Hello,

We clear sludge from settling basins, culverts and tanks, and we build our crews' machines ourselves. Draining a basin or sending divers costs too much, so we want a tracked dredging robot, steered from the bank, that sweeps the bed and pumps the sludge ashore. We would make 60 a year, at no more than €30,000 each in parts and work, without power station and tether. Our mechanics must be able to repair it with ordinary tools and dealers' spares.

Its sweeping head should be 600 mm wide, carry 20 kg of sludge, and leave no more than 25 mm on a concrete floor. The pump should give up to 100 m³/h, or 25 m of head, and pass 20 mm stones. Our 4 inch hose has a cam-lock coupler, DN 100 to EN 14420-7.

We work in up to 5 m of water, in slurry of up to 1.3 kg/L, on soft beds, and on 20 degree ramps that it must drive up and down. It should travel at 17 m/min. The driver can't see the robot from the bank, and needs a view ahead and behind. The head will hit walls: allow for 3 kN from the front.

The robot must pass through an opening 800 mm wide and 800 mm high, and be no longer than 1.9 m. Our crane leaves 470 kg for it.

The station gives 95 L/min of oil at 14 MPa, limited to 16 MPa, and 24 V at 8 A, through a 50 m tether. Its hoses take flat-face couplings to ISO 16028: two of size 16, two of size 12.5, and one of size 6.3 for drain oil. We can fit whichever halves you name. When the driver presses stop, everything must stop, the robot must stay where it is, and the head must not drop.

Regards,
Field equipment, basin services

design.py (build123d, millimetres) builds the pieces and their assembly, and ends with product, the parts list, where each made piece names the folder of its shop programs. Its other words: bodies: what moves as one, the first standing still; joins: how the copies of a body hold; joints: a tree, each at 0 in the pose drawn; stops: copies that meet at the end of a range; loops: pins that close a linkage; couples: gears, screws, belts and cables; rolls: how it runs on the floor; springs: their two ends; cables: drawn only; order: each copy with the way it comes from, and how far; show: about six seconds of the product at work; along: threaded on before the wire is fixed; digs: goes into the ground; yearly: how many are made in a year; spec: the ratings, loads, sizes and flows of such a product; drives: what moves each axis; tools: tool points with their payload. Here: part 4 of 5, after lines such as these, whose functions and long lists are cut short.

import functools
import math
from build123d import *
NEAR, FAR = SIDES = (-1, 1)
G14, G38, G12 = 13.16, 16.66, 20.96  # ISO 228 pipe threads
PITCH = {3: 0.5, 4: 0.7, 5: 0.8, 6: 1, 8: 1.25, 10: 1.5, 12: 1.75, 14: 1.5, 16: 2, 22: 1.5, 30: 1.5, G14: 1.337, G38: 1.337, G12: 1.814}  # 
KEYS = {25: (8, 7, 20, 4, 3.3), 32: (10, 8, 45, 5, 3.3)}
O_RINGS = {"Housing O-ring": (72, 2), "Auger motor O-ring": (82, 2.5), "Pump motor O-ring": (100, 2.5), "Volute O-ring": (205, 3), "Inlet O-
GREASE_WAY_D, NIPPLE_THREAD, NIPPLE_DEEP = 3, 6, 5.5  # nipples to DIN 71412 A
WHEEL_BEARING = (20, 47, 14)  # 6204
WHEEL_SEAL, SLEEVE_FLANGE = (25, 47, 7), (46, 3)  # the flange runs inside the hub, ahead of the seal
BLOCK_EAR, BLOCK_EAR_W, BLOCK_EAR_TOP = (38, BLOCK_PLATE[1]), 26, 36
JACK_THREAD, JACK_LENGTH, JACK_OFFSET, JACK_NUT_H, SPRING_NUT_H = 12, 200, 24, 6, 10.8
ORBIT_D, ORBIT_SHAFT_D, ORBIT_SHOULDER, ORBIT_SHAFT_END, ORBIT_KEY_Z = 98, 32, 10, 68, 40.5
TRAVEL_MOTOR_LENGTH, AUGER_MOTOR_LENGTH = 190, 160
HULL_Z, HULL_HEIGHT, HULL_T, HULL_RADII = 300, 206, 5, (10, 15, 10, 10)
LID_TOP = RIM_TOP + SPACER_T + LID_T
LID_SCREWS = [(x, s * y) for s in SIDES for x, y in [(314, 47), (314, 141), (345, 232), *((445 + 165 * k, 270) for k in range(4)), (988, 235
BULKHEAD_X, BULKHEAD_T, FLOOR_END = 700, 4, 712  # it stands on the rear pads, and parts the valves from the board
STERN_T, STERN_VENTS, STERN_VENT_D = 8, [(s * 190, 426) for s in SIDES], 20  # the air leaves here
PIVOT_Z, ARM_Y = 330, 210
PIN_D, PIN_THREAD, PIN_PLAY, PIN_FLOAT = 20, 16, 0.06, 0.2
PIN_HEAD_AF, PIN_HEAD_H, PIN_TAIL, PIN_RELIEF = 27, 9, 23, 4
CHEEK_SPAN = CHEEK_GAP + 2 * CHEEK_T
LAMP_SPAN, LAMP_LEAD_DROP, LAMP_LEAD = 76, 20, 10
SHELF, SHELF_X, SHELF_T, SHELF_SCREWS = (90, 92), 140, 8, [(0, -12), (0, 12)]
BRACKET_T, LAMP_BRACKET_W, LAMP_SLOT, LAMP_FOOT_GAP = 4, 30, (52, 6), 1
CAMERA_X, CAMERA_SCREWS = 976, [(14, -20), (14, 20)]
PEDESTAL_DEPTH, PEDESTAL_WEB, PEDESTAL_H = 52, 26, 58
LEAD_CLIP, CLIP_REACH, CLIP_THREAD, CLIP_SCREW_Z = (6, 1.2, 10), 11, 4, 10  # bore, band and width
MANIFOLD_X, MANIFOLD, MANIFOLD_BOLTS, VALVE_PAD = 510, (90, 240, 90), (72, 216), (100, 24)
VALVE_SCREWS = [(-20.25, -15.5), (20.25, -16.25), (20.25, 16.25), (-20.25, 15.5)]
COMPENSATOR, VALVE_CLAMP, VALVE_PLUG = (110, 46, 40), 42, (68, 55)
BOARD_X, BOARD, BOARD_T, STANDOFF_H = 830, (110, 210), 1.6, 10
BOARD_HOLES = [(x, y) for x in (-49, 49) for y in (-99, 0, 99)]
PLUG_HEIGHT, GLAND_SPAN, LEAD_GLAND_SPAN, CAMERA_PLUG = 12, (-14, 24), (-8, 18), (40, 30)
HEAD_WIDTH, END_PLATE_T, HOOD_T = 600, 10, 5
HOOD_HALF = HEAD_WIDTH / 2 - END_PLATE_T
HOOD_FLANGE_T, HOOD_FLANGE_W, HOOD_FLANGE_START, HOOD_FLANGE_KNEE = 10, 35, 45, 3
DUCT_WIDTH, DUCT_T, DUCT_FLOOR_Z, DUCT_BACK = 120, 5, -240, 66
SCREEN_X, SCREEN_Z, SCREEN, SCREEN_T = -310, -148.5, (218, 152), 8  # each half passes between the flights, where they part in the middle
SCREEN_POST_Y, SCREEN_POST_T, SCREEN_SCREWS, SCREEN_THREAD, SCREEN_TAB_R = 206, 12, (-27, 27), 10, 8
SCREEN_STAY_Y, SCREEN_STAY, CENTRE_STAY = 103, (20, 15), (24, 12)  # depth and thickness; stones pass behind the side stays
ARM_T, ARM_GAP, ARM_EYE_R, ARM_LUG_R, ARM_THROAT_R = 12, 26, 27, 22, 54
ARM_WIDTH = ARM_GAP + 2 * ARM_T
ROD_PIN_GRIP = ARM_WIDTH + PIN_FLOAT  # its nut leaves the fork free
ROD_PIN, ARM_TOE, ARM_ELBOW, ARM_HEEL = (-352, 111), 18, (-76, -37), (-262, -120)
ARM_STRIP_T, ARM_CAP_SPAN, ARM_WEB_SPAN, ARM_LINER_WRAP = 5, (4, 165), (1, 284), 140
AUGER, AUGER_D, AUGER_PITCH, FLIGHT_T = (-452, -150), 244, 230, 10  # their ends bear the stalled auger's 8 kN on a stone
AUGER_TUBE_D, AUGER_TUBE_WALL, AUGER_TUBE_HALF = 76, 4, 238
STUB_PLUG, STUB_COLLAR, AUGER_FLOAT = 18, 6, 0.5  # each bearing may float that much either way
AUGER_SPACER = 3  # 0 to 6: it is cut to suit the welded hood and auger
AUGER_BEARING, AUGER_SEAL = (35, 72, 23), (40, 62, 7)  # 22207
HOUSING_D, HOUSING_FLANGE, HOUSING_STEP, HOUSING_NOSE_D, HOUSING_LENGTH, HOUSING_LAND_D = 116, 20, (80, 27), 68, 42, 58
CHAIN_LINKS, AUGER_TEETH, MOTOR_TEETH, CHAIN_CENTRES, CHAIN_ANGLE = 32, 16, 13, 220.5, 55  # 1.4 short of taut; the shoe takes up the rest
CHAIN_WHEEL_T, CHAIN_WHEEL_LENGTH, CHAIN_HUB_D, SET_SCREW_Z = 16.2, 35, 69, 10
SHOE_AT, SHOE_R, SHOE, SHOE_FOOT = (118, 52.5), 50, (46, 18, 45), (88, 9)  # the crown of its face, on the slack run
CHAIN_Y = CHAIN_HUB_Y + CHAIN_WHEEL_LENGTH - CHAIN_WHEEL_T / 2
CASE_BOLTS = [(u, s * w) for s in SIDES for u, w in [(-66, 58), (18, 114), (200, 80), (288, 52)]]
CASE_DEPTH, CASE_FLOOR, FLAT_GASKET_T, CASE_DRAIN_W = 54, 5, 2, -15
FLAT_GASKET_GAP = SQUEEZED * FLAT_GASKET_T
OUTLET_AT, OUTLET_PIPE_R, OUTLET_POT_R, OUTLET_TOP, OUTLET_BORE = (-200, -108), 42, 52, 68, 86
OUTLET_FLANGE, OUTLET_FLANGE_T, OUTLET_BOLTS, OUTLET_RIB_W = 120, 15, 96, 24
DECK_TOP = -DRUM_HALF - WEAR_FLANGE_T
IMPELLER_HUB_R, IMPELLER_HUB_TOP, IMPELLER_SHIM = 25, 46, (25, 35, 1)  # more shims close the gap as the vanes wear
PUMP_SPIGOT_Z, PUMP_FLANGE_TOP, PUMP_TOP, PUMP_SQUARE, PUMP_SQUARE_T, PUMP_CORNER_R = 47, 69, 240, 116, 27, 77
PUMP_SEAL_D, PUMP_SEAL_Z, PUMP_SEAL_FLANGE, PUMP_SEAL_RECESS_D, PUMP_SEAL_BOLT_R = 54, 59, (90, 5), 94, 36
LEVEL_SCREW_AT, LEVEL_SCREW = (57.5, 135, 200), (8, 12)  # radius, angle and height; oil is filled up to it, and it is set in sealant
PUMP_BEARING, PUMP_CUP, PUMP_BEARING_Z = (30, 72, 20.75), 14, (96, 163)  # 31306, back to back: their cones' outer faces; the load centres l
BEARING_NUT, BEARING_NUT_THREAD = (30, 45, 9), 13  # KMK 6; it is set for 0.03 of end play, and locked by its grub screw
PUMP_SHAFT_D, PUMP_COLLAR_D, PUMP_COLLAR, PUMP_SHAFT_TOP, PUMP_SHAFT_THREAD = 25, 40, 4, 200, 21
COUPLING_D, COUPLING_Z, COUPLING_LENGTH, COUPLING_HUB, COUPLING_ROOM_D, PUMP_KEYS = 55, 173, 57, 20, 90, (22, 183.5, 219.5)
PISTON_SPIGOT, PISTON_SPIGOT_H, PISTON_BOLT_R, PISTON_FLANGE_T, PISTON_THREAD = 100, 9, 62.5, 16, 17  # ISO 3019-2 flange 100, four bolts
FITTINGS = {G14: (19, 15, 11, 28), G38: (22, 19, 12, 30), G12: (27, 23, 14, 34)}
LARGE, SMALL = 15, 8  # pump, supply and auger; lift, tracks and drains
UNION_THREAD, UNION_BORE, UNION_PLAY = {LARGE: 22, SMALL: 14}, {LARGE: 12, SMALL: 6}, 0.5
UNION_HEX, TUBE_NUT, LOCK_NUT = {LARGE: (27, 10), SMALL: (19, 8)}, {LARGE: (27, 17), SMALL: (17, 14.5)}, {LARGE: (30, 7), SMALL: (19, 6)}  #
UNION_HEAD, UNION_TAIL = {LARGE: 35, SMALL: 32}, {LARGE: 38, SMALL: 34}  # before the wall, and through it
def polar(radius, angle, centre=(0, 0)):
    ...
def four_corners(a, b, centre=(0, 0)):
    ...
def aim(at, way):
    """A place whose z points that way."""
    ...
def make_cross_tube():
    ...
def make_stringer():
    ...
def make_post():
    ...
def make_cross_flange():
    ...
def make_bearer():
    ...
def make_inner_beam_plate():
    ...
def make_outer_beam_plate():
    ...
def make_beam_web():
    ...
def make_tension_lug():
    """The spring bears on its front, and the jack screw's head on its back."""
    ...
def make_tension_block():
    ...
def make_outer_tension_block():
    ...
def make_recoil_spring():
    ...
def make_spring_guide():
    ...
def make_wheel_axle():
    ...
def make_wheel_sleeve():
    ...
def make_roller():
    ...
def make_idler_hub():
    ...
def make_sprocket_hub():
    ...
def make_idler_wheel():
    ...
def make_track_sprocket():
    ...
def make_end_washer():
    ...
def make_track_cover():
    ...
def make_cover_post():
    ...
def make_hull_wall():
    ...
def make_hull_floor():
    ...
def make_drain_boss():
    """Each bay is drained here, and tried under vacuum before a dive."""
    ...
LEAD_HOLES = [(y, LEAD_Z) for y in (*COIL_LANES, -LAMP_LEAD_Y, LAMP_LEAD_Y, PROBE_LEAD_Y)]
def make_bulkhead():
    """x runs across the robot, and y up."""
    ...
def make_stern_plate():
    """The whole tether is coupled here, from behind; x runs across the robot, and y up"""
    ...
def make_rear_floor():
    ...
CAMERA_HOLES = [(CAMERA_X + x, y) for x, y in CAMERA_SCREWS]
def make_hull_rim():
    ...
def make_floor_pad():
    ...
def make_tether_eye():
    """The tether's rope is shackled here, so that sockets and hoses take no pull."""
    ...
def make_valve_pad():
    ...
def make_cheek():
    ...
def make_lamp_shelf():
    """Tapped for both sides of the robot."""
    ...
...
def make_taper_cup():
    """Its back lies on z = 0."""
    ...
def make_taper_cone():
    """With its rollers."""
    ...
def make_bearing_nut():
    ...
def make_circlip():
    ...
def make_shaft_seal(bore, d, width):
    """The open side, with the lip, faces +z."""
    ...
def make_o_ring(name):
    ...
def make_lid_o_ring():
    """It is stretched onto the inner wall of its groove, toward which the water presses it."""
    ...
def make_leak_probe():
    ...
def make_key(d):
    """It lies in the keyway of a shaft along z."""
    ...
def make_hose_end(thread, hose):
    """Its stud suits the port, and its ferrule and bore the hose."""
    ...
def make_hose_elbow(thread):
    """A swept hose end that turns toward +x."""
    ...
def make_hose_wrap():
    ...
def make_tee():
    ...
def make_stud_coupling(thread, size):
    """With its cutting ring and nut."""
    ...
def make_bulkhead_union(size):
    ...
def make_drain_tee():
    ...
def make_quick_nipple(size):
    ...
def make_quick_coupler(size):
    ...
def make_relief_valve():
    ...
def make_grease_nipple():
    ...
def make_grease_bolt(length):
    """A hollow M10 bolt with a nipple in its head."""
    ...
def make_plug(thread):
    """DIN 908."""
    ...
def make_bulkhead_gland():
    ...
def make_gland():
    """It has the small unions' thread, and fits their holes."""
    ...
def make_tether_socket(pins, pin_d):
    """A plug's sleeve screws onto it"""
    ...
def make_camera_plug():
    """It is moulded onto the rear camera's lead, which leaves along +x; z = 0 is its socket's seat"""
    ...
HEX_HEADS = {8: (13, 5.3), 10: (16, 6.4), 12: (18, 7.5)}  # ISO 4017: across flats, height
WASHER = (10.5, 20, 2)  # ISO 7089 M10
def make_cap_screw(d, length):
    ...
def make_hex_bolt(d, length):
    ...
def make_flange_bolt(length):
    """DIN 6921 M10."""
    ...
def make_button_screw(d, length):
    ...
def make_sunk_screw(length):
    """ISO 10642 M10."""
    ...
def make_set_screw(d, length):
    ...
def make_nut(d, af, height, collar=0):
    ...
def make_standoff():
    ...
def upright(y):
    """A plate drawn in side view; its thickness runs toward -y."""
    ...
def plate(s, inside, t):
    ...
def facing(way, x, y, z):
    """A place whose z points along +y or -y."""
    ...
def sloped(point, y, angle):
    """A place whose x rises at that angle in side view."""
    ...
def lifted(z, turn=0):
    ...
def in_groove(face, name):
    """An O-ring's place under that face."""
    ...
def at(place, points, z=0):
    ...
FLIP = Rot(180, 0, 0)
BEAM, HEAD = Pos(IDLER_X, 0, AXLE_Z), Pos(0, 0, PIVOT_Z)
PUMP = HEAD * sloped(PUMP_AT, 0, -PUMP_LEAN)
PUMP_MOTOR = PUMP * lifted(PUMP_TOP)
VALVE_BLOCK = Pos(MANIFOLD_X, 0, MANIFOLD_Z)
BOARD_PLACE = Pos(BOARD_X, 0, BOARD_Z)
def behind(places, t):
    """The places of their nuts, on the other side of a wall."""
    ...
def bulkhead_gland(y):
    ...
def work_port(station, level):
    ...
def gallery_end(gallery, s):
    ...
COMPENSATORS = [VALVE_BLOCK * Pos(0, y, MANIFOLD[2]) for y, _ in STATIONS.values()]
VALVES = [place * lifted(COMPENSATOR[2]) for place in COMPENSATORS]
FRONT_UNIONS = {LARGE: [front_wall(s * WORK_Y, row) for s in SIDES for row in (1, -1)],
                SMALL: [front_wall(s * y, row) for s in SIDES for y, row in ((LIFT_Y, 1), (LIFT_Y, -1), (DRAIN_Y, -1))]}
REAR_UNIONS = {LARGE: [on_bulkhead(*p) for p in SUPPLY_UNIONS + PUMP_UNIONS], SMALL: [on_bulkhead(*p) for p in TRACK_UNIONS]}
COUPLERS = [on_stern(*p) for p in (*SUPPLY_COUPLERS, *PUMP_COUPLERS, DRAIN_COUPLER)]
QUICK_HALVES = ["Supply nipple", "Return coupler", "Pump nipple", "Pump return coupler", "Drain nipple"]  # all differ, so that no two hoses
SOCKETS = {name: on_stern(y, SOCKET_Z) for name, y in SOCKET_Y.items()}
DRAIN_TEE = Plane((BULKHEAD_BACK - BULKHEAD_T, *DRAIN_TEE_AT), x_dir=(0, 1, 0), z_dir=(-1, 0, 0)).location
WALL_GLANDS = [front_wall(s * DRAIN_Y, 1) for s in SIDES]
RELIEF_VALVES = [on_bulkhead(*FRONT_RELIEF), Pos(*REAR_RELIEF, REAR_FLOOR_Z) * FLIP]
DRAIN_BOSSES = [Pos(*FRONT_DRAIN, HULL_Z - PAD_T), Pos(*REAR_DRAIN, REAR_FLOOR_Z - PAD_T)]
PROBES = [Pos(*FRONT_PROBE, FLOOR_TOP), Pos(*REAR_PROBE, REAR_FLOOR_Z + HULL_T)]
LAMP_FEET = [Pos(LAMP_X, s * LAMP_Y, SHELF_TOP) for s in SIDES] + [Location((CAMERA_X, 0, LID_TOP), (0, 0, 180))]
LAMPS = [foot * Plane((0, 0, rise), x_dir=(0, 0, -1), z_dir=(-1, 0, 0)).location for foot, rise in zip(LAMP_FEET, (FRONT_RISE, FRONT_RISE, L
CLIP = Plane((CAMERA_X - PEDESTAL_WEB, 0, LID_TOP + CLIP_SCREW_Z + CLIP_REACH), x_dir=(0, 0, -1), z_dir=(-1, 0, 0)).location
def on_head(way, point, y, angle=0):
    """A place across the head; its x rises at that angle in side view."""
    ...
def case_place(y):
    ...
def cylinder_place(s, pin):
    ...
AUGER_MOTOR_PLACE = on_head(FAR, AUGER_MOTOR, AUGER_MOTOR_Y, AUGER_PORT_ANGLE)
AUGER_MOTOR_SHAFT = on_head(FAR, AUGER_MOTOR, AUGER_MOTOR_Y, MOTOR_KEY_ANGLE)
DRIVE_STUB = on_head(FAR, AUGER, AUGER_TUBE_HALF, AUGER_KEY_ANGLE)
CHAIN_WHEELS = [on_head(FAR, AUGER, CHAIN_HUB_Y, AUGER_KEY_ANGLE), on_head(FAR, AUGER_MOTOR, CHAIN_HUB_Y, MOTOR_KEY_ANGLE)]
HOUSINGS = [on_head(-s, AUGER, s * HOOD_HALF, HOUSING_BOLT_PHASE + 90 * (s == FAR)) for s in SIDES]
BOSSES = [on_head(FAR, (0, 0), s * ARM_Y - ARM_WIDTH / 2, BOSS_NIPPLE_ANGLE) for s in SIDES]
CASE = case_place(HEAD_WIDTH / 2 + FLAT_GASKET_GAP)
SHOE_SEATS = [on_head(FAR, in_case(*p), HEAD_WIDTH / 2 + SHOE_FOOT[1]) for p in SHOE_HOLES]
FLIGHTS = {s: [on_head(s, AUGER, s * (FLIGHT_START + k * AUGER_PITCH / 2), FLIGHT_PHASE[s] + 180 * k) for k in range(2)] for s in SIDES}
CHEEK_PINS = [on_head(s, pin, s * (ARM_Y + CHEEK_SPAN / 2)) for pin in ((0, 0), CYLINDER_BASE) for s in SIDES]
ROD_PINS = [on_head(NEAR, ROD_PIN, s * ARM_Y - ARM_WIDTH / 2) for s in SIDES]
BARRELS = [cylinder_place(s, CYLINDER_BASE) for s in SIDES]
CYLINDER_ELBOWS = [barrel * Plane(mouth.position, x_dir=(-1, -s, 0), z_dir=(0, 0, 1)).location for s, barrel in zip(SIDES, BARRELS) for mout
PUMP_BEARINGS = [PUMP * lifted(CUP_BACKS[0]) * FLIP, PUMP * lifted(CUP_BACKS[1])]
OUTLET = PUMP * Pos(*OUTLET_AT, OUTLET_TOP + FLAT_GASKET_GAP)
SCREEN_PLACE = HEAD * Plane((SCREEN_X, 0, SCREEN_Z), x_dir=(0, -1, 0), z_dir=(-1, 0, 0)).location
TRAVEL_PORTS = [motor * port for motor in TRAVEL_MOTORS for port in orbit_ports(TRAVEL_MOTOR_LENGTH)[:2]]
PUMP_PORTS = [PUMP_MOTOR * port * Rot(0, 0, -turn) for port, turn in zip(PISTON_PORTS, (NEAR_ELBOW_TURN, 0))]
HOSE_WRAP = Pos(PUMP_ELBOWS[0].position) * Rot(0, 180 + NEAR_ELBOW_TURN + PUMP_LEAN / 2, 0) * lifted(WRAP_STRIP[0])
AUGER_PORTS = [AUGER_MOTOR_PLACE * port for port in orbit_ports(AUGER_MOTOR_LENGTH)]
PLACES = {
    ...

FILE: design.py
    "Lid screw": at(Location(), LID_SCREWS, LID_TOP),
    "Lamp bracket": [foot * Rot(0, 0, 90 * s) * Pos(LEG_LENGTH / 2 + LAMP_FOOT_GAP, 0) for foot in LAMP_FEET[:2] for s in SIDES],
    "Camera pedestal": [Plane((CAMERA_X - PEDESTAL_WEB, 0, LID_TOP), x_dir=(0, 1, 0), z_dir=(1, 0, 0)).location],
    "Camera foot": [Pos(CAMERA_X, 0, LID_TOP)],
    "Camera screw": at(Location(), CAMERA_HOLES, LID_TOP + BRACKET_T),
    "Lead clip": [CLIP],
    "Clip screw": at(CLIP, [(CLIP_REACH, 0)], 2 * LEAD_CLIP[1]),
    "Lamp": LAMPS,
    "Bracket screw": [p for foot in LAMP_FEET[:2] for p in at(foot, SHELF_SCREWS, BRACKET_T)],
    "Trunnion screw": [lamp * facing(s, 0, s * (LAMP_SPAN / 2 + BRACKET_T), 0) for lamp in LAMPS for s in SIDES],
    # Valves, board and fittings
    "Manifold": [VALVE_BLOCK],
    "Manifold screw": at(VALVE_BLOCK, four_corners(*MANIFOLD_BOLTS), MANIFOLD[2]),
    "Compensator": COMPENSATORS,
    "Valve": VALVES[::2],
    "Lift valve": VALVES[1:2],
    "Auger valve": VALVES[3:],
    "Valve screw": [p for valve in VALVES for p in at(valve, VALVE_SCREWS, VALVE_CLAMP)],
    "Gallery plug": [gallery_end(s, s) for s in SIDES],
    "Gallery coupling": [gallery_end(-s, s) for s in SIDES],
    "Work coupling": [work_port(f"{hand} track", level) for hand in ("left", "right") for level in range(2)],
    "Auger coupling": [work_port("auger", level) for level in range(2)],
    "Lift tee": [work_port("lift", level) for level in range(2)],
    "Drain hose end": AUGER_PORTS[2:],
    "Motor hose end": AUGER_PORTS[:2],
    "Travel hose end": TRAVEL_PORTS,
    "Large elbow": PUMP_PORTS,
    "Hose wrap": [HOSE_WRAP],
    "Small elbow": CYLINDER_ELBOWS + [PUMP_MOTOR * PISTON_DRAIN_PORT],
    "Bulkhead union": FRONT_UNIONS[LARGE] + REAR_UNIONS[LARGE],
    "Small bulkhead union": FRONT_UNIONS[SMALL] + REAR_UNIONS[SMALL],
    "Bulkhead nut": behind(FRONT_UNIONS[LARGE], HULL_T) + behind(REAR_UNIONS[LARGE], BULKHEAD_T) + behind(COUPLERS[:-1], STERN_T),
    "Small bulkhead nut": behind(FRONT_UNIONS[SMALL] + WALL_GLANDS, HULL_T) + behind(REAR_UNIONS[SMALL], BULKHEAD_T) + behind(COUPLERS[-1:], STERN_T),
    "Drain tee": [DRAIN_TEE],
    "Drain tee nut": behind([DRAIN_TEE], BULKHEAD_T),
    **{name: [place] for name, place in zip(QUICK_HALVES, COUPLERS)},
    **{name: [place] for name, place in SOCKETS.items()},
    "Camera plug": [SOCKETS["Camera socket"]],
    "Gland": WALL_GLANDS,
    "Bulkhead gland": [bulkhead_gland(y) for y, _ in LEAD_HOLES],
    "Relief valve": RELIEF_VALVES,
    "Relief valve nut": behind(RELIEF_VALVES[:1], BULKHEAD_T) + behind(RELIEF_VALVES[1:], HULL_T),
    "Leak probe": PROBES,
    "Standoff": at(BOARD_PLACE, BOARD_HOLES, -STANDOFF_H),
    "Control board": [BOARD_PLACE],
    "Board screw": at(BOARD_PLACE, BOARD_HOLES, BOARD_T),
    # Head
    "Hood": [HEAD * upright(0)],
    "Hood flange": [HEAD * plate(s, HOOD_HALF - HOOD_FLANGE_T, HOOD_FLANGE_T) for s in SIDES],
    "Screen post": [HEAD * plate(s, SCREEN_POST_Y - SCREEN_POST_T / 2, SCREEN_POST_T) for s in SIDES],
    "Screen stay": [HEAD * upright(s * SCREEN_STAY_Y + SCREEN_STAY[1] / 2) for s in SIDES],
    "Centre stay": [HEAD * upright(CENTRE_STAY[1] / 2)],
    "Arm plate": [HEAD * plate(s, y, ARM_T) for s in SIDES for y in (ARM_Y - ARM_WIDTH / 2, ARM_Y + ARM_GAP / 2)],
    "Arm cap": [HEAD * sloped(on_hood(ARM_TOE), s * ARM_Y, ARM_CAP_ANGLE) * lifted(-ARM_STRIP_T) for s in SIDES],
    "Arm web": [HEAD * sloped(polar(ARM_THROAT_R, ARM_TOP_ANGLE - 90, AUGER_MOTOR), s * ARM_Y, ARM_TOP_ANGLE) * lifted(-ARM_STRIP_T) for s in SIDES],
    "Arm liner": [on_head(FAR, AUGER_MOTOR, s * ARM_Y, ARM_TOP_ANGLE - 90) for s in SIDES],
    "Pivot boss": BOSSES,
    "Grease nipple": [boss * BOSS_NIPPLE for boss in BOSSES] + [housing * HOUSING_NIPPLE for housing in HOUSINGS],
    "Pivot bush": [on_head(-way, (0, 0), s * ARM_Y + way * ARM_WIDTH / 2) for s in SIDES for way in SIDES],
    "Duct side": [HEAD * plate(s, DUCT_WIDTH / 2, DUCT_T) for s in SIDES],
    "Duct floor": [HEAD * Pos(DUCT_START + DUCT_LENGTH / 2, 0, DUCT_FLOOR_Z)],
    "Pump deck": [PUMP * lifted(DECK_UNDER)],
    "Screen": [SCREEN_PLACE, SCREEN_PLACE * Rot(0, 0, 180)],
    "Screen screw": at(SCREEN_PLACE, [(y, z) for y in (-SCREEN_POST_Y, 0, SCREEN_POST_Y) for z in SCREEN_SCREWS], SCREEN_T),
    "End plate": [HEAD * plate(NEAR, HOOD_HALF, END_PLATE_T)],
    "Drive plate": [HEAD * plate(FAR, HOOD_HALF, END_PLATE_T)],
    "End plate bolt": [on_head(NEAR, p, -HEAD_WIDTH / 2) for p in HOUSING_BOLTS + HOOD_BOLTS],
    "Drive plate screw": [on_head(FAR, p, HEAD_WIDTH / 2) for p in HOUSING_BOLTS + HOOD_BOLTS],
    "Motor pad": [AUGER_MOTOR_PLACE * FLIP],
    "Auger motor O-ring": [in_groove(AUGER_MOTOR_PLACE * FLIP, "Auger motor O-ring")],
    "Auger housing": HOUSINGS,
    "Housing O-ring": [in_groove(housing * FLIP, "Housing O-ring") for housing in HOUSINGS],
    "Auger bearing": [housing * lifted(AUGER_FLOAT) for housing in HOUSINGS],
    "Auger seal": [housing * lifted(HOUSING_LENGTH - 0.5 - k * AUGER_SEAL[2]) for housing in HOUSINGS for k in (2, 1)],
    "Auger tube": [on_head(FAR, AUGER, 0)],
    "Idle stub": [on_head(NEAR, AUGER, -AUGER_TUBE_HALF)],
    "Drive stub": [DRIVE_STUB],
    "Seal guard": [on_head(s, AUGER, s * (AUGER_TUBE_HALF + STUB_COLLAR)) for s in SIDES],
    "Auger sleeve": [on_head(s, AUGER, s * (AUGER_TUBE_HALF + STUB_COLLAR + AUGER_SPACER * (s == FAR))) for s in SIDES],
    "Auger spacer": [HOUSINGS[0] * lifted(AUGER_FLOAT + AUGER_BEARING[2])],
    "Right flight": FLIGHTS[NEAR],
    "Left flight": FLIGHTS[FAR],
    "Auger motor": [AUGER_MOTOR_PLACE],
    "Auger motor shaft": [AUGER_MOTOR_SHAFT],
    "Auger sprocket": CHAIN_WHEELS[:1],
    "Motor sprocket": CHAIN_WHEELS[1:],
    "Set screw": [wheel * aim((ORBIT_SHAFT_D / 2 + KEYS[ORBIT_SHAFT_D][1] - KEYS[ORBIT_SHAFT_D][3] + 16, 0, SET_SCREW_Z), (1, 0, 0)) for wheel in CHAIN_WHEELS],
    "Chain": [case_place(CHAIN_Y)],
    "Chain shoe": [case_place(HEAD_WIDTH / 2) * Pos(*SHOE_AT)],
    "Shoe washer": SHOE_SEATS,
    "Shoe bolt": [seat * lifted(WASHER[2]) for seat in SHOE_SEATS],
    "Case gasket": [case_place(HEAD_WIDTH / 2 + (FLAT_GASKET_GAP + FLAT_GASKET_T) / 2)],
    "Chain case": [CASE],
    "Case bolt": [on_head(NEAR, in_case(*p), HOOD_HALF) for p in CASE_BOLTS],
    "Case nut": [p * FLIP for p in at(CASE, CASE_BOLTS, -CASE_DEPTH)],
    # Lift
    "Cheek pin": CHEEK_PINS,
    "Rod pin": ROD_PINS,
    "Pin nut": [pin * FLIP * lifted(grip) for pins, grip in ((CHEEK_PINS, CHEEK_SPAN), (ROD_PINS, ROD_PIN_GRIP)) for pin in pins],
    "Cylinder barrel": BARRELS,
    "Cylinder rod": [cylinder_place(s, ROD_PIN) for s in SIDES],
    # Slurry pump
    "Pump": [PUMP],
    "Pump bearing": PUMP_BEARINGS,
    "Bearing nut": [PUMP * lifted(PUMP_BEARING_Z[1])],
    "Circlip": [PUMP * lifted(CIRCLIP_Z)],
    "Impeller shim": [PUMP * lifted(IMPELLER_HUB_TOP)],
    "Volute O-ring": [in_groove(PUMP * face, "Volute O-ring") for face in DRUM_FACES],
    "Inlet O-ring": [in_groove(PUMP * lifted(DECK_TOP) * FLIP, "Inlet O-ring")],
    "Pump motor O-ring": [in_groove(PUMP_MOTOR, "Pump motor O-ring")],
    "Pump seal": [PUMP * lifted(PUMP_SEAL_Z)],
    "Seal screw": [p * FLIP for p in at(PUMP, SEAL_BOLTS, PUMP_SEAL_Z - PUMP_SEAL_FLANGE[1])],
    "Pump key": [PUMP * lifted(z) for z in PUMP_KEYS],
    "Coupling": [PUMP * lifted(COUPLING_Z)],
    "Pump motor": [PUMP_MOTOR],
    "Pump motor screw": at(PUMP_MOTOR, PISTON_BOLTS, PISTON_FLANGE_T),
    "Oil plug": [PUMP * port for port in OIL_PORTS] + [CASE * port for port in CASE_PORTS] + [boss * FLIP for boss in DRAIN_BOSSES],
    "Level screw": [PUMP * LEVEL_PORT],
    "Volute screw": at(PUMP, DRUM_BOLTS, PUMP_FLANGE_TOP) + at(PUMP, OUTLET_HOLES, OUTLET_TOP + FLAT_GASKET_GAP + OUTLET_FLANGE_T),
    "Deck bolt": [p * FLIP for p in at(PUMP, DECK_BOLTS, DECK_UNDER)],
    "Outlet gasket": [OUTLET * lifted(-(FLAT_GASKET_GAP + FLAT_GASKET_T) / 2)],
    "Outlet flange": [OUTLET],
    "Outlet coupling": [OUTLET * lifted(OUTLET_FLANGE_T)],
}
# Pieces that are drawn about the same origin as another
PLACES |= {name: PLACES[other] for other, names in {
    "Wheel bearing": ["Wheel bearing inner ring"], "Travel motor": ["Travel motor shaft"], "Lamp": ["Lamp glass"],
    "Auger bearing": ["Auger bearing inner ring"], "Pump": ["Volute", "Wear plate", "Impeller", "Pump housing", "Bearing cartridge", "Pump shaft"],
    "Pump bearing": ["Pump bearing cone"], "Pump seal": ["Pump seal sleeve"], "Pump motor": ["Pump motor shaft"]}.items() for name in names}

if __name__ == "__main__":
    cross_tube = make_cross_tube()
    stringer = make_stringer()
    post = make_post()
    cross_flange = make_cross_flange()
    bearer = make_bearer()
    hex_bolt_m10x20 = make_hex_bolt(10, 20)
    inner_beam_plate = make_inner_beam_plate()
    outer_beam_plate = make_outer_beam_plate()
    beam_web = make_beam_web()
    tension_lug = make_tension_lug()
    inner_tension_block = make_tension_block()
    outer_tension_block = make_outer_tension_block()

    recoil_spring = make_recoil_spring()
    spring_guide = make_spring_guide()
    jack_screw = make_hex_bolt(JACK_THREAD, JACK_LENGTH)
    spring_nut = make_nut(JACK_THREAD, HEX_HEADS[JACK_THREAD][0], SPRING_NUT_H)
    jack_nut = make_nut(JACK_THREAD, HEX_HEADS[JACK_THREAD][0], JACK_NUT_H)
    hex_bolt_m10x25 = make_hex_bolt(10, 25)
    idler_grease_bolt = make_grease_bolt(35)
    roller_grease_bolt = make_grease_bolt(25)
    wheel_axle = make_wheel_axle()
    idler_hub = make_idler_hub()
    roller = make_roller()
    wheel_bearing = make_outer_ring(*WHEEL_BEARING)
    wheel_bearing_inner_ring = make_inner_ring(*WHEEL_BEARING)
    wheel_seal = make_shaft_seal(*WHEEL_SEAL)
    wheel_sleeve = make_wheel_sleeve()
    idler_wheel = make_idler_wheel()
    hex_bolt_m10x30 = make_hex_bolt(10, 30)
    travel_motor = make_orbital_motor(TRAVEL_MOTOR_LENGTH)
    orbital_motor_shaft = make_orbital_motor_shaft()
    cap_screw_m12x30 = make_cap_screw(12, 30)
    drive_key = make_key(ORBIT_SHAFT_D)
    sprocket_hub = make_sprocket_hub()
    track_sprocket = make_track_sprocket()
    end_washer = make_end_washer()
    rubber_track = make_rubber_track()
    track_cover = make_track_cover()
    cover_post = make_cover_post()
    hull_wall = make_hull_wall()
    hull_floor = make_hull_floor()
    bulkhead = make_bulkhead()
    rear_floor = make_rear_floor()
    stern_plate = make_stern_plate()
    drain_boss = make_drain_boss()
    hull_rim = make_hull_rim()
    floor_pad = make_floor_pad()
    valve_pad = make_valve_pad()
    board_tray = make_board_tray()
    cheek = make_cheek()
    lamp_shelf = make_lamp_shelf()
    tether_eye = make_tether_eye()
    lid_gasket = make_lid_gasket()
    lid_o_ring = make_lid_o_ring()
    lid_spacer = make_lid_spacer()
    lid = make_lid()
    button_screw_m8x16 = make_button_screw(8, 16)
    lamp_bracket = make_lamp_bracket()
    camera_pedestal = make_camera_pedestal()
    camera_foot = make_camera_foot()
    button_screw_m8x20 = make_button_screw(8, 20)
    lamp = make_lamp()
    lamp_glass = make_lamp_glass()
    lead_clip = make_lead_clip()
    clip_screw = make_button_screw(CLIP_THREAD, 8)
    button_screw_m8x12 = make_button_screw(8, 12)
    manifold = make_manifold()
    cap_screw_m8x100 = make_cap_screw(8, 100)
    valve = make_valve()
    compensator = make_compensator()
    cap_screw_m5x90 = make_cap_screw(5, 90)
    gallery_plug = make_plug(G12)
    gallery_coupling = make_stud_coupling(G12, LARGE)
    work_coupling = make_stud_coupling(G38, SMALL)
    auger_coupling = make_stud_coupling(G38, LARGE)
    lift_tee = make_tee()
    drain_hose_end = make_hose_end(G14, G14)
    motor_hose_end = make_hose_end(G12, G12)
    travel_hose_end = make_hose_end(G12, G14)
    large_elbow = make_hose_elbow(G12)
    hose_wrap = make_hose_wrap()
    small_elbow = make_hose_elbow(G14)
    bulkhead_union = make_bulkhead_union(LARGE)
    small_bulkhead_union = make_bulkhead_union(SMALL)
    bulkhead_nut = make_nut(UNION_THREAD[LARGE], *LOCK_NUT[LARGE])
    small_bulkhead_nut = make_nut(UNION_THREAD[SMALL], *LOCK_NUT[SMALL])
    drain_tee = make_drain_tee()
    supply_nipple = make_quick_nipple(12.5)
    return_coupler = make_quick_coupler(12.5)
    pump_nipple = make_quick_nipple(16)
    pump_return_coupler = make_quick_coupler(16)
    drain_nipple = make_quick_nipple(6.3)
    relief_valve = make_relief_valve()
    relief_valve_nut = make_nut(G12, 27, 7)
    leak_probe = make_leak_probe()
    gland = make_gland()
    lead_gland = make_bulkhead_gland()
    data_socket = make_tether_socket(9, 1)
    power_socket = make_tether_socket(3, 2.4)
    camera_socket = make_tether_socket(5, 1)
    camera_plug = make_camera_plug()
    standoff = make_standoff()
    control_board = make_control_board()
    cap_screw_m3x6 = make_cap_screw(3, 6)
    hood = make_hood()
    hood_flange = make_hood_flange()
    screen_post = make_screen_post()
    screen_stay = make_screen_stay()
    centre_stay = make_centre_stay()
    arm_plate = make_arm_plate()
    arm_cap = make_arm_cap()
    arm_web = make_arm_web()
    arm_liner = make_arm_liner()
    grease_nipple = make_grease_nipple()
    pivot_boss = make_pivot_boss()
    pivot_bush = make_pivot_bush()
    duct_side = make_duct_side()
    duct_floor = make_duct_floor()
    pump_deck = make_pump_deck()
    screen = make_screen()
    button_screw_m6x16 = make_button_screw(6, 16)
    end_plate = make_end_plate()
    drive_plate = make_drive_plate()
    end_plate_bolt = make_flange_bolt(20)
    drive_plate_screw = make_sunk_screw(20)
    motor_pad = make_motor_pad()
    auger_motor_o_ring = make_o_ring("Auger motor O-ring")
    auger_housing = make_auger_housing()
    housing_o_ring = make_o_ring("Housing O-ring")
    auger_bearing = make_outer_ring(*AUGER_BEARING)
    auger_bearing_inner_ring = make_inner_ring(*AUGER_BEARING)
    auger_seal = make_shaft_seal(*AUGER_SEAL)
    auger_tube = make_auger_tube()
    idle_stub = make_idle_stub()
    drive_stub = make_drive_stub()
    seal_guard = make_seal_guard()
    auger_sleeve = make_auger_sleeve()
    auger_spacer = make_auger_spacer()
    right_flight = make_right_flight()
    left_flight = make_left_flight()
    auger_motor = make_orbital_motor(AUGER_MOTOR_LENGTH, drain=True)
    auger_sprocket = make_chain_sprocket(AUGER_TEETH)
    motor_sprocket = make_chain_sprocket(MOTOR_TEETH)
    set_screw = make_set_screw(8, 16)
    chain = make_chain()
    chain_shoe = make_chain_shoe()
    shoe_washer = ring(*WASHER)
    case_gasket = make_case_gasket()
    chain_case = make_chain_case()
    hex_bolt_m8x80 = make_hex_bolt(8, 80)
    case_nut = make_nut(8, 13, 6.8)
    cheek_pin = make_cheek_pin()
    rod_pin = make_rod_pin()
    pin_nut = make_nut(PIN_THREAD, 24, 14.8, 4.8)
    cylinder_barrel = make_cylinder_barrel()
    cylinder_rod = make_cylinder_rod()
    volute = make_volute()
    wear_plate = make_wear_plate()
    impeller = make_impeller()
    pump_housing = make_pump_housing()
    pump_shaft = make_pump_shaft()
    pump_bearing = make_taper_cup()
    pump_bearing_cone = make_taper_cone()
    bearing_cartridge = make_bearing_cartridge()
    bearing_nut = make_bearing_nut()
    impeller_shim = ring(*IMPELLER_SHIM)
    circlip = make_circlip()
    volute_o_ring = make_o_ring("Volute O-ring")
    inlet_o_ring = make_o_ring("Inlet O-ring")
    pump_motor_o_ring = make_o_ring("Pump motor O-ring")
    pump_seal = make_seal_housing()
    pump_seal_sleeve = make_seal_sleeve()
    cap_screw_m6x16 = make_cap_screw(6, 16)
    pump_key = make_key(PUMP_SHAFT_D)
    coupling = make_coupling()
    pump_motor = make_pump_motor()
    pump_motor_shaft = make_pump_motor_shaft()
    cap_screw_m10x30 = make_cap_screw(10, 30)
    oil_plug = make_plug(G14)
    level_screw = make_set_screw(*LEVEL_SCREW)
    cap_screw_m8x25 = make_cap_screw(8, 25)
    hex_bolt_m8x30 = make_hex_bolt(8, 30)
    outlet_gasket = make_outlet_gasket()
    outlet_flange = make_outlet_flange()
    outlet_coupling = make_outlet_coupling()

    assembly = Compound(children=[
        *[place * cross_tube for place in PLACES["Cross tube"]],  # Cross tube
        *[place * stringer for place in PLACES["Stringer"]],  # Stringer
        *[place * post for place in PLACES["Post"]],  # Post
        *[place * cross_flange for place in PLACES["Cross flange"]],  # Cross flange
        *[place * bearer for place in PLACES["Bearer"]],  # Bearer
        *[place * hex_bolt_m10x20 for place in PLACES["Beam bolt"]],  # Beam bolt
        *[place * hex_bolt_m10x20 for place in PLACES["Hull bolt"]],  # Hull bolt
        *[place * inner_beam_plate for place in PLACES["Inner beam plate"]],  # Inner beam plate
        *[place * outer_beam_plate for place in PLACES["Outer beam plate"]],  # Outer beam plate
        *[place * beam_web for place in PLACES["Beam web"]],  # Beam web
        *[place * tension_lug for place in PLACES["Tension lug"]],  # Tension lug
        *[place * inner_tension_block for place in PLACES["Tension block"]],  # Tension block
        *[place * outer_tension_block for place in PLACES["Outer tension block"]],  # Outer tension block
        *[place * recoil_spring for place in PLACES["Recoil spring"]],  # Recoil spring
        *[place * spring_guide for place in PLACES["Spring guide"]],  # Spring guide
        *[place * spring_nut for place in PLACES["Spring nut"]],  # Spring nut
        *[place * jack_screw for place in PLACES["Jack screw"]],  # Jack screw
        *[place * jack_nut for place in PLACES["Jack nut"]],  # Jack nut
        *[place * hex_bolt_m10x30 for place in PLACES["Idler bolt"]],  # Idler bolt
        *[place * hex_bolt_m10x25 for place in PLACES["Roller bolt"]],  # Roller bolt
        *[place * idler_grease_bolt for place in PLACES["Idler grease bolt"]],  # Idler grease bolt
        *[place * roller_grease_bolt for place in PLACES["Roller grease bolt"]],  # Roller grease bolt
        *[place * wheel_axle for place in PLACES["Wheel axle"]],  # Wheel axle
        *[place * idler_hub for place in PLACES["Idler hub"]],  # Idler hub
        *[place * roller for place in PLACES["Roller"]],  # Roller
        *[place * wheel_bearing for place in PLACES["Wheel bearing"]],  # Wheel bearing
        *[place * wheel_bearing_inner_ring for place in PLACES["Wheel bearing inner ring"]],  # Wheel bearing inner ring
        *[place * wheel_seal for place in PLACES["Wheel seal"]],  # Wheel seal
        *[place * wheel_sleeve for place in PLACES["Wheel sleeve"]],  # Wheel sleeve
        *[place * idler_wheel for place in PLACES["Idler wheel"]],  # Idler wheel
        *[place * hex_bolt_m10x30 for place in PLACES["Idler wheel bolt"]],  # Idler wheel bolt
        *[place * travel_motor for place in PLACES["Travel motor"]],  # Travel motor
        *[place * orbital_motor_shaft for place in PLACES["Travel motor shaft"]],  # Travel motor shaft
        *[place * cap_screw_m12x30 for place in PLACES["Motor screw"]],  # Motor screw
        *[place * drive_key for place in PLACES["Drive key"]],  # Drive key
        *[place * sprocket_hub for place in PLACES["Sprocket hub"]],  # Sprocket hub
        *[place * track_sprocket for place in PLACES["Track sprocket"]],  # Track sprocket
        *[place * hex_bolt_m10x30 for place in PLACES["Sprocket bolt"]],  # Sprocket bolt
        *[place * end_washer for place in PLACES["End washer"]],  # End washer
        *[place * hex_bolt_m10x25 for place in PLACES["End bolt"]],  # End bolt
        *[place * rubber_track for place in PLACES["Rubber track"]],  # Rubber track
        *[place * track_cover for place in PLACES["Track cover"]],  # Track cover
        *[place * cover_post for place in PLACES["Cover post"]],  # Cover post
        *[place * hex_bolt_m10x25 for place in PLACES["Cover bolt"]],  # Cover bolt
        *[place * hull_wall for place in PLACES["Hull wall"]],  # Hull wall
        *[place * hull_floor for place in PLACES["Hull floor"]],  # Hull floor
        *[place * bulkhead for place in PLACES["Bulkhead"]],  # Bulkhead
        *[place * rear_floor for place in PLACES["Rear floor"]],  # Rear floor
        *[place * stern_plate for place in PLACES["Stern plate"]],  # Stern plate
        *[place * drain_boss for place in PLACES["Drain boss"]],  # Drain boss
        *[place * hull_rim for place in PLACES["Hull rim"]],  # Hull rim
        *[place * floor_pad for place in PLACES["Floor pad"]],  # Floor pad
        *[place * valve_pad for place in PLACES["Valve pad"]],  # Valve pad
        *[place * board_tray for place in PLACES["Board tray"]],  # Board tray
        *[place * cheek for place in PLACES["Cheek"]],  # Cheek
        *[place * lamp_shelf for place in PLACES["Lamp shelf"]],  # Lamp shelf
        *[place * tether_eye for place in PLACES["Tether eye"]],  # Tether eye
        *[place * lid_gasket for place in PLACES["Lid gasket"]],  # Lid gasket
        *[place * lid_o_ring for place in PLACES["Lid O-ring"]],  # Lid O-ring
        *[place * lid_spacer for place in PLACES["Lid spacer"]],  # Lid spacer
        *[place * lid for place in PLACES["Lid"]],  # Lid
        *[place * button_screw_m8x16 for place in PLACES["Lid screw"]],  # Lid screw
        *[place * lamp_bracket for place in PLACES["Lamp bracket"]],  # Lamp bracket
        *[place * camera_pedestal for place in PLACES["Camera pedestal"]],  # Camera pedestal
        *[place * camera_foot for place in PLACES["Camera foot"]],  # Camera foot
        *[place * button_screw_m8x20 for place in PLACES["Camera screw"]],  # Camera screw
        *[place * lamp for place in PLACES["Lamp"]],  # Lamp
        *[place * lamp_glass for place in PLACES["Lamp glass"]],  # Lamp glass
        *[place * lead_clip for place in PLACES["Lead clip"]],  # Lead clip
        *[place * clip_screw for place in PLACES["Clip screw"]],  # Clip screw
        *[place * button_screw_m8x12 for place in PLACES["Bracket screw"]],  # Bracket screw
        *[place * button_screw_m8x12 for place in PLACES["Trunnion screw"]],  # Trunnion screw
        *[place * manifold for place in PLACES["Manifold"]],  # Manifold
        *[place * cap_screw_m8x100 for place in PLACES["Manifold screw"]],  # Manifold screw
        *[place * valve for place in PLACES["Valve"]],  # Valve
        *[place * valve for place in PLACES["Lift valve"]],  # Lift valve
        *[place * valve for place in PLACES["Auger valve"]],  # Auger valve
        *[place * compensator for place in PLACES["Compensator"]],  # Compensator
        *[place * cap_screw_m5x90 for place in PLACES["Valve screw"]],  # Valve screw
        *[place * gallery_plug for place in PLACES["Gallery plug"]],  # Gallery plug
        *[place * gallery_coupling for place in PLACES["Gallery coupling"]],  # Gallery coupling
        *[place * work_coupling for place in PLACES["Work coupling"]],  # Work coupling
        *[place * auger_coupling for place in PLACES["Auger coupling"]],  # Auger coupling
        *[place * lift_tee for place in PLACES["Lift tee"]],  # Lift tee
        *[place * drain_hose_end for place in PLACES["Drain hose end"]],  # Drain hose end
        *[place * motor_hose_end for place in PLACES["Motor hose end"]],  # Motor hose end
        *[place * travel_hose_end for place in PLACES["Travel hose end"]],  # Travel hose end
        *[place * large_elbow for place in PLACES["Large elbow"]],  # Large elbow
        *[place * hose_wrap for place in PLACES["Hose wrap"]],  # Hose wrap
        *[place * small_elbow for place in PLACES["Small elbow"]],  # Small elbow
        *[place * bulkhead_union for place in PLACES["Bulkhead union"]],  # Bulkhead union
        *[place * small_bulkhead_union for place in PLACES["Small bulkhead union"]],  # Small bulkhead union
        *[place * bulkhead_nut for place in PLACES["Bulkhead nut"]],  # Bulkhead nut
        *[place * small_bulkhead_nut for place in PLACES["Small bulkhead nut"]],  # Small bulkhead nut
        *[place * drain_tee for place in PLACES["Drain tee"]],  # Drain tee
        *[place * small_bulkhead_nut for place in PLACES["Drain tee nut"]],  # Drain tee nut
        *[place * supply_nipple for place in PLACES["Supply nipple"]],  # Supply nipple
        *[place * return_coupler for place in PLACES["Return coupler"]],  # Return coupler
        *[place * pump_nipple for place in PLACES["Pump nipple"]],  # Pump nipple
        *[place * pump_return_coupler for place in PLACES["Pump return coupler"]],  # Pump return coupler
        *[place * drain_nipple for place in PLACES["Drain nipple"]],  # Drain nipple
        *[place * lead_gland for place in PLACES["Bulkhead gland"]],  # Bulkhead gland
        *[place * relief_valve for place in PLACES["Relief valve"]],  # Relief valve
        *[place * relief_valve_nut for place in PLACES["Relief valve nut"]],  # Relief valve nut
        *[place * leak_probe for place in PLACES["Leak probe"]],  # Leak probe
        *[place * gland for place in PLACES["Gland"]],  # Gland
        *[place * data_socket for place in PLACES["Data socket"]],  # Data socket
        *[place * power_socket for place in PLACES["Power socket"]],  # Power socket
        *[place * camera_socket for place in PLACES["Camera socket"]],  # Camera socket
        *[place * camera_plug for place in PLACES["Camera plug"]],  # Camera plug
        *[place * standoff for place in PLACES["Standoff"]],  # Standoff
        *[place * control_board for place in PLACES["Control board"]],  # Control board
        *[place * cap_screw_m3x6 for place in PLACES["Board screw"]],  # Board screw
        *[place * hood for place in PLACES["Hood"]],  # Hood
        *[place * hood_flange for place in PLACES["Hood flange"]],  # Hood flange
        *[place * screen_post for place in PLACES["Screen post"]],  # Screen post
        *[place * screen_stay for place in PLACES["Screen stay"]],  # Screen stay
        *[place * centre_stay for place in PLACES["Centre stay"]],  # Centre stay
        *[place * arm_plate for place in PLACES["Arm plate"]],  # Arm plate
        *[place * arm_cap for place in PLACES["Arm cap"]],  # Arm cap
        *[place * arm_web for place in PLACES["Arm web"]],  # Arm web
        *[place * arm_liner for place in PLACES["Arm liner"]],  # Arm liner
        *[place * grease_nipple for place in PLACES["Grease nipple"]],  # Grease nipple
        *[place * pivot_boss for place in PLACES["Pivot boss"]],  # Pivot boss
        *[place * pivot_bush for place in PLACES["Pivot bush"]],  # Pivot bush
        *[place * duct_side for place in PLACES["Duct side"]],  # Duct side
        *[place * duct_floor for place in PLACES["Duct floor"]],  # Duct floor
        *[place * pump_deck for place in PLACES["Pump deck"]],  # Pump deck
        *[place * screen for place in PLACES["Screen"]],  # Screen
        *[place * button_screw_m6x16 for place in PLACES["Screen screw"]],  # Screen screw
        *[place * end_plate for place in PLACES["End plate"]],  # End plate
        *[place * drive_plate for place in PLACES["Drive plate"]],  # Drive plate
        *[place * end_plate_bolt for place in PLACES["End plate bolt"]],  # End plate bolt
        *[place * drive_plate_screw for place in PLACES["Drive plate screw"]],  # Drive plate screw
        *[place * motor_pad for place in PLACES["Motor pad"]],  # Motor pad
        *[place * auger_motor_o_ring for place in PLACES["Auger motor O-ring"]],  # Auger motor O-ring
        *[place * auger_housing for place in PLACES["Auger housing"]],  # Auger housing
        *[place * housing_o_ring for place in PLACES["Housing O-ring"]],  # Housing O-ring
        *[place * auger_bearing for place in PLACES["Auger bearing"]],  # Auger bearing
        *[place * auger_bearing_inner_ring for place in PLACES["Auger bearing inner ring"]],  # Auger bearing inner ring
        *[place * auger_seal for place in PLACES["Auger seal"]],  # Auger seal
        *[place * auger_tube for place in PLACES["Auger tube"]],  # Auger tube
        *[place * idle_stub for place in PLACES["Idle stub"]],  # Idle stub
        *[place * drive_stub for place in PLACES["Drive stub"]],  # Drive stub
        *[place * seal_guard for place in PLACES["Seal guard"]],  # Seal guard
        *[place * auger_sleeve for place in PLACES["Auger sleeve"]],  # Auger sleeve
        *[place * auger_spacer for place in PLACES["Auger spacer"]],  # Auger spacer
        *[place * right_flight for place in PLACES["Right flight"]],  # Right flight
        *[place * left_flight for place in PLACES["Left flight"]],  # Left flight
        *[place * auger_motor for place in PLACES["Auger motor"]],  # Auger motor
        *[place * orbital_motor_shaft for place in PLACES["Auger motor shaft"]],  # Auger motor shaft
        *[place * auger_sprocket for place in PLACES["Auger sprocket"]],  # Auger sprocket
        *[place * motor_sprocket for place in PLACES["Motor sprocket"]],  # Motor sprocket
        *[place * set_screw for place in PLACES["Set screw"]],  # Set screw
        *[place * chain for place in PLACES["Chain"]],  # Chain
        *[place * chain_shoe for place in PLACES["Chain shoe"]],  # Chain shoe
        *[place * shoe_washer for place in PLACES["Shoe washer"]],  # Shoe washer
        *[place * hex_bolt_m10x20 for place in PLACES["Shoe bolt"]],  # Shoe bolt
        *[place * case_gasket for place in PLACES["Case gasket"]],  # Case gasket
        *[place * chain_case for place in PLACES["Chain case"]],  # Chain case
        *[place * hex_bolt_m8x80 for place in PLACES["Case bolt"]],  # Case bolt
        *[place * case_nut for place in PLACES["Case nut"]],  # Case nut
        *[place * cheek_pin for place in PLACES["Cheek pin"]],  # Cheek pin
        *[place * rod_pin for place in PLACES["Rod pin"]],  # Rod pin
        *[place * pin_nut for place in PLACES["Pin nut"]],  # Pin nut
        *[place * cylinder_barrel for place in PLACES["Cylinder barrel"]],  # Cylinder barrel
        *[place * cylinder_rod for place in PLACES["Cylinder rod"]],  # Cylinder rod
        *[place * volute for place in PLACES["Volute"]],  # Volute
        *[place * wear_plate for place in PLACES["Wear plate"]],  # Wear plate
        *[place * impeller for place in PLACES["Impeller"]],  # Impeller
        *[place * pump_housing for place in PLACES["Pump housing"]],  # Pump housing
        *[place * pump_shaft for place in PLACES["Pump shaft"]],  # Pump shaft
        *[place * pump_bearing for place in PLACES["Pump bearing"]],  # Pump bearing
        *[place * pump_bearing_cone for place in PLACES["Pump bearing cone"]],  # Pump bearing cone
        *[place * bearing_cartridge for place in PLACES["Bearing cartridge"]],  # Bearing cartridge
        *[place * bearing_nut for place in PLACES["Bearing nut"]],  # Bearing nut
        *[place * impeller_shim for place in PLACES["Impeller shim"]],  # Impeller shim
        *[place * circlip for place in PLACES["Circlip"]],  # Circlip
        *[place * volute_o_ring for place in PLACES["Volute O-ring"]],  # Volute O-ring
        *[place * inlet_o_ring for place in PLACES["Inlet O-ring"]],  # Inlet O-ring
        *[place * pump_motor_o_ring for place in PLACES["Pump motor O-ring"]],  # Pump motor O-ring
        *[place * pump_seal for place in PLACES["Pump seal"]],  # Pump seal
        *[place * pump_seal_sleeve for place in PLACES["Pump seal sleeve"]],  # Pump seal sleeve
        *[place * cap_screw_m6x16 for place in PLACES["Seal screw"]],  # Seal screw
        *[place * pump_key for place in PLACES["Pump key"]],  # Pump key
        *[place * coupling for place in PLACES["Coupling"]],  # Coupling
        *[place * pump_motor for place in PLACES["Pump motor"]],  # Pump motor
        *[place * pump_motor_shaft for place in PLACES["Pump motor shaft"]],  # Pump motor shaft
        *[place * cap_screw_m10x30 for place in PLACES["Pump motor screw"]],  # Pump motor screw
        *[place * oil_plug for place in PLACES["Oil plug"]],  # Oil plug
        *[place * level_screw for place in PLACES["Level screw"]],  # Level screw
        *[place * cap_screw_m8x25 for place in PLACES["Volute screw"]],  # Volute screw
        *[place * hex_bolt_m8x30 for place in PLACES["Deck bolt"]],  # Deck bolt
        *[place * outlet_gasket for place in PLACES["Outlet gasket"]],  # Outlet gasket
        *[place * outlet_flange for place in PLACES["Outlet flange"]],  # Outlet flange
        *[place * outlet_coupling for place in PLACES["Outlet coupling"]],  # Outlet coupling
    ])


# ---------------------------------------------------------------- product

YELLOW, BLACK, BARE = "#f7c31a paint", "black paint", "steel"
S235, S355, C45, IRON = "mild steel S235", "structural steel S355", "steel C45", "cast iron"
S304, S420 = "stainless steel 304", "stainless steel 420"  # 420 is bought quenched and tempered to 800 MPa; the seals' sleeves are hardened again
MADE = {
    (S235, BLACK): ["Stringer", "Post", "Cross flange", "Bearer", "Camera pedestal", "Camera foot", "Spring guide"],
    ("spring steel", BLACK): ["Recoil spring"],
    (S355, BLACK): ["Cross tube", "Inner beam plate", "Outer beam plate", "Beam web", "Tension lug", "Tension block", "Outer tension block", "Auger tube", "Idle stub", "Drive stub", "Seal guard", "Right flight", "Left flight"],
    (C45, BLACK): ["Idler hub", "Roller", "Idler wheel", "Sprocket hub", "Track sprocket"],
    (C45, YELLOW): ["Auger housing"],
    (C45, BARE): ["Bearing cartridge"],  # it stands in oil
    (S235, YELLOW): ["Track cover", "Cover post", "Bulkhead", "Rear floor", "Stern plate", "Drain boss", "Hull rim", "Floor pad", "Valve pad", "Board tray", "Tether eye", "Lamp bracket",
                     "Hood flange", "Screen post", "Duct side", "Duct floor", "Pump deck"],
    (S355, YELLOW): ["Hull wall", "Hull floor", "Lid", "Hood", "Screen stay", "Centre stay", "Motor pad", "Cheek", "Lamp shelf", "Arm plate", "Arm cap", "Arm web", "Arm liner", "Pivot boss", "End plate", "Drive plate"],
    ("wear steel 450 HB", "#d9731e paint"): ["Screen"],
    (S420, "blackened steel"): ["Cheek pin", "Rod pin"],
    (S420, "stainless steel"): ["Pump shaft", "Wheel axle", "Wheel sleeve", "Auger sleeve", "Auger spacer"],
    (IRON, YELLOW): ["Pump housing"],
    ("ductile iron", YELLOW): ["Volute"],
    ("alloy steel 42CrMo4", YELLOW): ["Wear plate"],  # hardened, like the impeller
    ("alloy steel 42CrMo4", "blackened steel"): ["Impeller"],
    (S304, "stainless steel"): ["Outlet flange", "End washer", "Lid spacer"],
    (S304, YELLOW): ["Outlet coupling"],
    ("aluminium 6061-T6", YELLOW): ["Chain case"],
    ("aluminium 6061-T6", "aluminium"): ["Manifold"],
    ("phosphor bronze", "bronze"): ["Pivot bush", "Chain shoe"],
    ("rubber NBR", "black rubber"): ["Case gasket", "Outlet gasket"],
    ("foam", "black rubber"): ["Lid gasket"],  # closed-cell nitrile sponge
    ("FR4", "green plastic"): ["Control board"],
}
# Screws and nuts are stainless A4-80, and are set in threadlocker; the screws through the chain case's back are bedded in sealant
STANDARD = {
    "ISO4017 M10x20": ["Beam bolt", "Hull bolt", "Shoe bolt"], "ISO4017 M10x25": ["Roller bolt", "End bolt", "Cover bolt"], "ISO4017 M10x30": ["Idler bolt", "Idler wheel bolt", "Sprocket bolt"],
    f"ISO4017 M{JACK_THREAD}x{JACK_LENGTH}": ["Jack screw"], f"ISO4032 M{JACK_THREAD}": ["Spring nut"], f"ISO4035 M{JACK_THREAD}": ["Jack nut"], "ISO4017 M8x80": ["Case bolt"], "ISO4017 M8x30": ["Deck bolt"],
    "ISO4762 M12x30": ["Motor screw"], "ISO4762 M10x30": ["Pump motor screw"], "ISO4762 M8x100": ["Manifold screw"], "ISO4762 M8x25": ["Volute screw"], "ISO4762 M6x16": ["Seal screw"],
    "ISO4762 M5x90": ["Valve screw"], "ISO4762 M3x6": ["Board screw"], "ISO7380 M8x16": ["Lid screw"], "ISO7380 M8x12": ["Bracket screw", "Trunnion screw"], "ISO7380 M8x20": ["Camera screw"], "ISO7380 M6x16": ["Screen screw"],
    "ISO10642 M10x20": ["Drive plate screw"], "ISO4026 M8x16": ["Set screw"], "ISO4026 M8x12": ["Level screw"], f"ISO7380 M{CLIP_THREAD}x8": ["Clip screw"], f"ISO7040 M{PIN_THREAD}": ["Pin nut"], "ISO4032 M8": ["Case nut"], "ISO7089 M10": ["Shoe washer"],
    "BEARING 6204": ["Wheel bearing", "Wheel bearing inner ring"],  # with C3 play, packed with grease
    **{f"ORING {bore}x{cord}": [name] for name, (bore, cord) in O_RINGS.items()},
}
BLACKENED = ["Lid screw", "Camera screw", "Bracket screw", "Trunnion screw", "Drive plate screw", "Pin nut", "Case bolt", "Level screw"]


def xyz(vector):
    return [round(v, 4) for v in vector]


def z_of(place):
    return xyz(Plane(place).z_dir)


def thread(d, depth, place=Location(), male=False, pitch=None):
    """From z = 0 of that place downward."""
    return {"male": male, "d": d, "pitch": pitch or PITCH[d], "from": xyz(place.position), "to": xyz((place * lifted(-depth)).position)}


def unit(name, grams, finish="zinc steel", threads=(), material="steel"):
    return {"bought": name, "material": material, "finish": finish, "grams": grams, "threads": list(threads)}


def stainless(name):
    return {"material": "stainless steel", "finish": "blackened steel" if name in BLACKENED else "stainless steel"}


def port_stud(d):
    return [thread(d, FITTINGS[d][2], male=True)]


def through_wall(name, grams, size):
    return unit(name, grams, "stainless steel", [thread(UNION_THREAD[size], UNION_TAIL[size], male=True)], "stainless steel")


def orbit_threads(length, count):
    return [thread(d, 16, port) for port, d in list(zip(orbit_ports(length), (G12, G12, G14)))[:count]]


PLANNED_THREADS = {
    "Pump shaft": [thread(BEARING_NUT[0], BEARING_NUT_THREAD, lifted(COUPLING_Z), male=True)],
    **{name: [thread(JACK_THREAD, BLOCK_EAR[1] - BLOCK_EAR[0], aim((BLOCK_EAR[1], 0, JACK_OFFSET), (1, 0, 0)))] for name in ("Tension block", "Outer tension block")},
    **{name: [thread(PIN_THREAD, PIN_TAIL - PIN_RELIEF, lifted(-grip - PIN_RELIEF), male=True)] for name, grip in (("Cheek pin", CHEEK_SPAN), ("Rod pin", ROD_PIN_GRIP))},
}
TRAVEL_MOTOR_NAME = "orbital hydraulic motor 315 mL/rev, 660 N m, SAE A flange, shaft 32, ports G1/2"
AUGER_MOTOR_NAME = "orbital hydraulic motor 160 mL/rev, 350 N m, SAE A flange, shaft 32, ports G1/2, case drain"
PUMP_MOTOR_NAME = "axial piston hydraulic motor 25 mL/rev, 3000 r/min, ISO 3019-2 flange 100 with four bolts, shaft 25, anti-cavitation check, shaft seal for 1 MPa"
CYLINDER_NAME = "double-acting hydraulic cylinder 40/25 x 90, 16 MPa, nitrided rod, sealed plain bearings in its eyes, with counterbalance valve and a 5 MPa relief valve on the push side"
VALVE_NAME = "proportional 4/3 directional valve ISO 4401-03, {} L/min, {}, coils 24 V 0.8 A"
LAMP_NAME = "underwater camera with dimmable LED lamp 24 V 12 W, IP68"
SEAL_NAME = "double mechanical cartridge seal for a 30 mm shaft, silicon carbide"
TAPER_NAME, AUGER_BEARING_NAME = "tapered roller bearing 31306, 30 x 72 x 20.75", "spherical roller bearing 22207 W33, 35 x 72 x 23"
SHAFT_END = [thread(10, 24, lifted(ORBIT_SHAFT_END))]
WALL_STUD, SOCKET_BARREL = [thread(G12, -GLAND_SPAN[0], male=True)], {"d": 22, "place": lifted(GLAND_SPAN[1]), "pitch": 1}
QUICK_NAME = "flat-face quick-coupling {} ISO 16028 size {}, bulkhead tail {}L with face seal, cutting ring and nut"
SET_SCREW_THREAD = [thread(8, 15, aim((CHAIN_HUB_D / 2, 0, SET_SCREW_Z), (1, 0, 0)))]
UNITS = {
    "Rubber track": unit("rubber track 150 x 48 x 52, with steel cord and drive bars", 13000, "black rubber", material="rubber"),
    "Travel motor": unit(TRAVEL_MOTOR_NAME, 8600, BLACK, orbit_threads(TRAVEL_MOTOR_LENGTH, 2)),
    "Travel motor shaft": unit(TRAVEL_MOTOR_NAME, 800, BARE, SHAFT_END),
    "Auger motor": unit(AUGER_MOTOR_NAME, 7200, "#2b2220 paint", orbit_threads(AUGER_MOTOR_LENGTH, 3)),
    "Auger motor shaft": unit(AUGER_MOTOR_NAME, 800, BARE, SHAFT_END),
    "Pump motor": unit(PUMP_MOTOR_NAME, 9500, "#c9cbcc paint", [*[thread(G12, 16, port) for port in PISTON_PORTS], thread(G14, 14, PISTON_DRAIN_PORT)]),
    "Pump motor shaft": unit(PUMP_MOTOR_NAME, 450, BARE),
    "Cylinder barrel": unit(CYLINDER_NAME, 3300, BLACK, [thread(G14, 13, mouth) for mouth in CYLINDER_MOUTHS]),
    "Cylinder rod": unit(CYLINDER_NAME, 1050, "blackened steel"),
    "Valve": unit(VALVE_NAME.format(8, "closed centre"), 1900, "dark grey paint"),
    "Lift valve": unit(VALVE_NAME.format(4, "A and B open to T in the centre"), 1900, "dark grey paint"),
    "Auger valve": unit(VALVE_NAME.format(26, "closed centre"), 1900, "dark grey paint"),
    "Compensator": unit("sandwich pressure compensator ISO 4401-03, two-way with shuttle, 0.8 MPa", 1100, "blackened steel"),
    "Lamp": unit(LAMP_NAME, 1400, "stainless steel", [thread(8, 12, aim((0, s * LAMP_SPAN / 2, 0), (0, s, 0))) for s in SIDES], "stainless steel"),
    "Lamp glass": unit(LAMP_NAME, 60, "#3a3028 plastic", material="glass"),
    "Chain": unit(f"roller chain 16B-1, simplex, {CHAIN_LINKS} pitches", 2200, BARE),
    "Auger sprocket": unit(f"sprocket 16B-1, {AUGER_TEETH} teeth, bore 32, keyway 10, set screw M8", 1950, BARE, SET_SCREW_THREAD),
    "Motor sprocket": unit(f"sprocket 16B-1, {MOTOR_TEETH} teeth, bore 32, keyway 10, set screw M8", 1380, BARE, SET_SCREW_THREAD),
    "Auger bearing": unit(AUGER_BEARING_NAME, 310, BARE),
    "Auger bearing inner ring": unit(AUGER_BEARING_NAME, 130, BARE),

    "Coupling": unit("flexible jaw coupling size 24, short aluminium hubs, bores 25 with keyways, spider 98 Shore A, 60 N m rated and 120 at most", 270, "aluminium", material="aluminium 6061-T6"),
    "Pump bearing": unit(TAPER_NAME, 140, BARE),
    "Pump bearing cone": unit(TAPER_NAME, 250, BARE),
    "Pump seal": unit(SEAL_NAME, 450, "stainless steel", material="stainless steel"),
    "Pump seal sleeve": unit(SEAL_NAME, 170, "stainless steel", material="stainless steel"),
    "Wheel seal": unit("rotary pressure shaft seal 25 x 47 x 7 with dust lip, for 0.5 MPa, nbr", 17, "black rubber", material="rubber NBR"),
    "Auger seal": unit("rotary pressure shaft seal 40 x 62 x 7 with dust lip, for 0.5 MPa, nbr", 22, "black rubber", material="rubber NBR"),
    "Circlip": unit("bore circlip DIN 472 85 x 3, groove 88.5 x 3.15", 30, "blackened steel"),
    "Bearing nut": unit("bearing lock nut KMK 6, M30 x 1.5, with locking grub screw", 60, BARE, [thread(BEARING_NUT[0], BEARING_NUT[2], FLIP)]),
    "Impeller shim": unit("shim ring DIN 988 25 x 35 x 1, stainless", 4, "stainless steel", material="stainless steel"),
    "Lid O-ring": unit("O-ring 680 x 5, nbr 70 Shore A", 52, "black rubber", material="rubber NBR"),
    "Grease nipple": unit("grease nipple M6, DIN 71412 A, straight, stainless", 3, "stainless steel", [thread(NIPPLE_THREAD, NIPPLE_DEEP, male=True)], "stainless steel"),
    **{name: unit(f"hollow hex bolt M10 x {length} with grease nipple, stainless", grams, "stainless steel", [thread(10, length, male=True)], "stainless steel")
       for name, length, grams in (("Idler grease bolt", 35, 32), ("Roller grease bolt", 25, 27))},
    "Drive key": unit("round-ended feather key 10 x 8 x 45, C45", 27, BARE),
    "Pump key": unit("round-ended feather key 8 x 7 x 20, C45", 8, BARE),
    "End plate bolt": unit("hex flange bolt M10 x 20, A4-80, DIN 6921", 28, "blackened steel", [thread(10, 20, male=True)], "stainless steel"),
    "Standoff": unit("brass stand-off M3 x 10, male and female", 2, "brass", [thread(3, 6, male=True), thread(3, 7, lifted(STANDOFF_H))], "brass"),
    "Gallery plug": unit("screw plug DIN908 G1/2, with sealing ring", 45, threads=port_stud(G12)),
    "Oil plug": unit("screw plug DIN908 G1/4, with sealing ring", 16, "stainless steel", port_stud(G14), "stainless steel"),
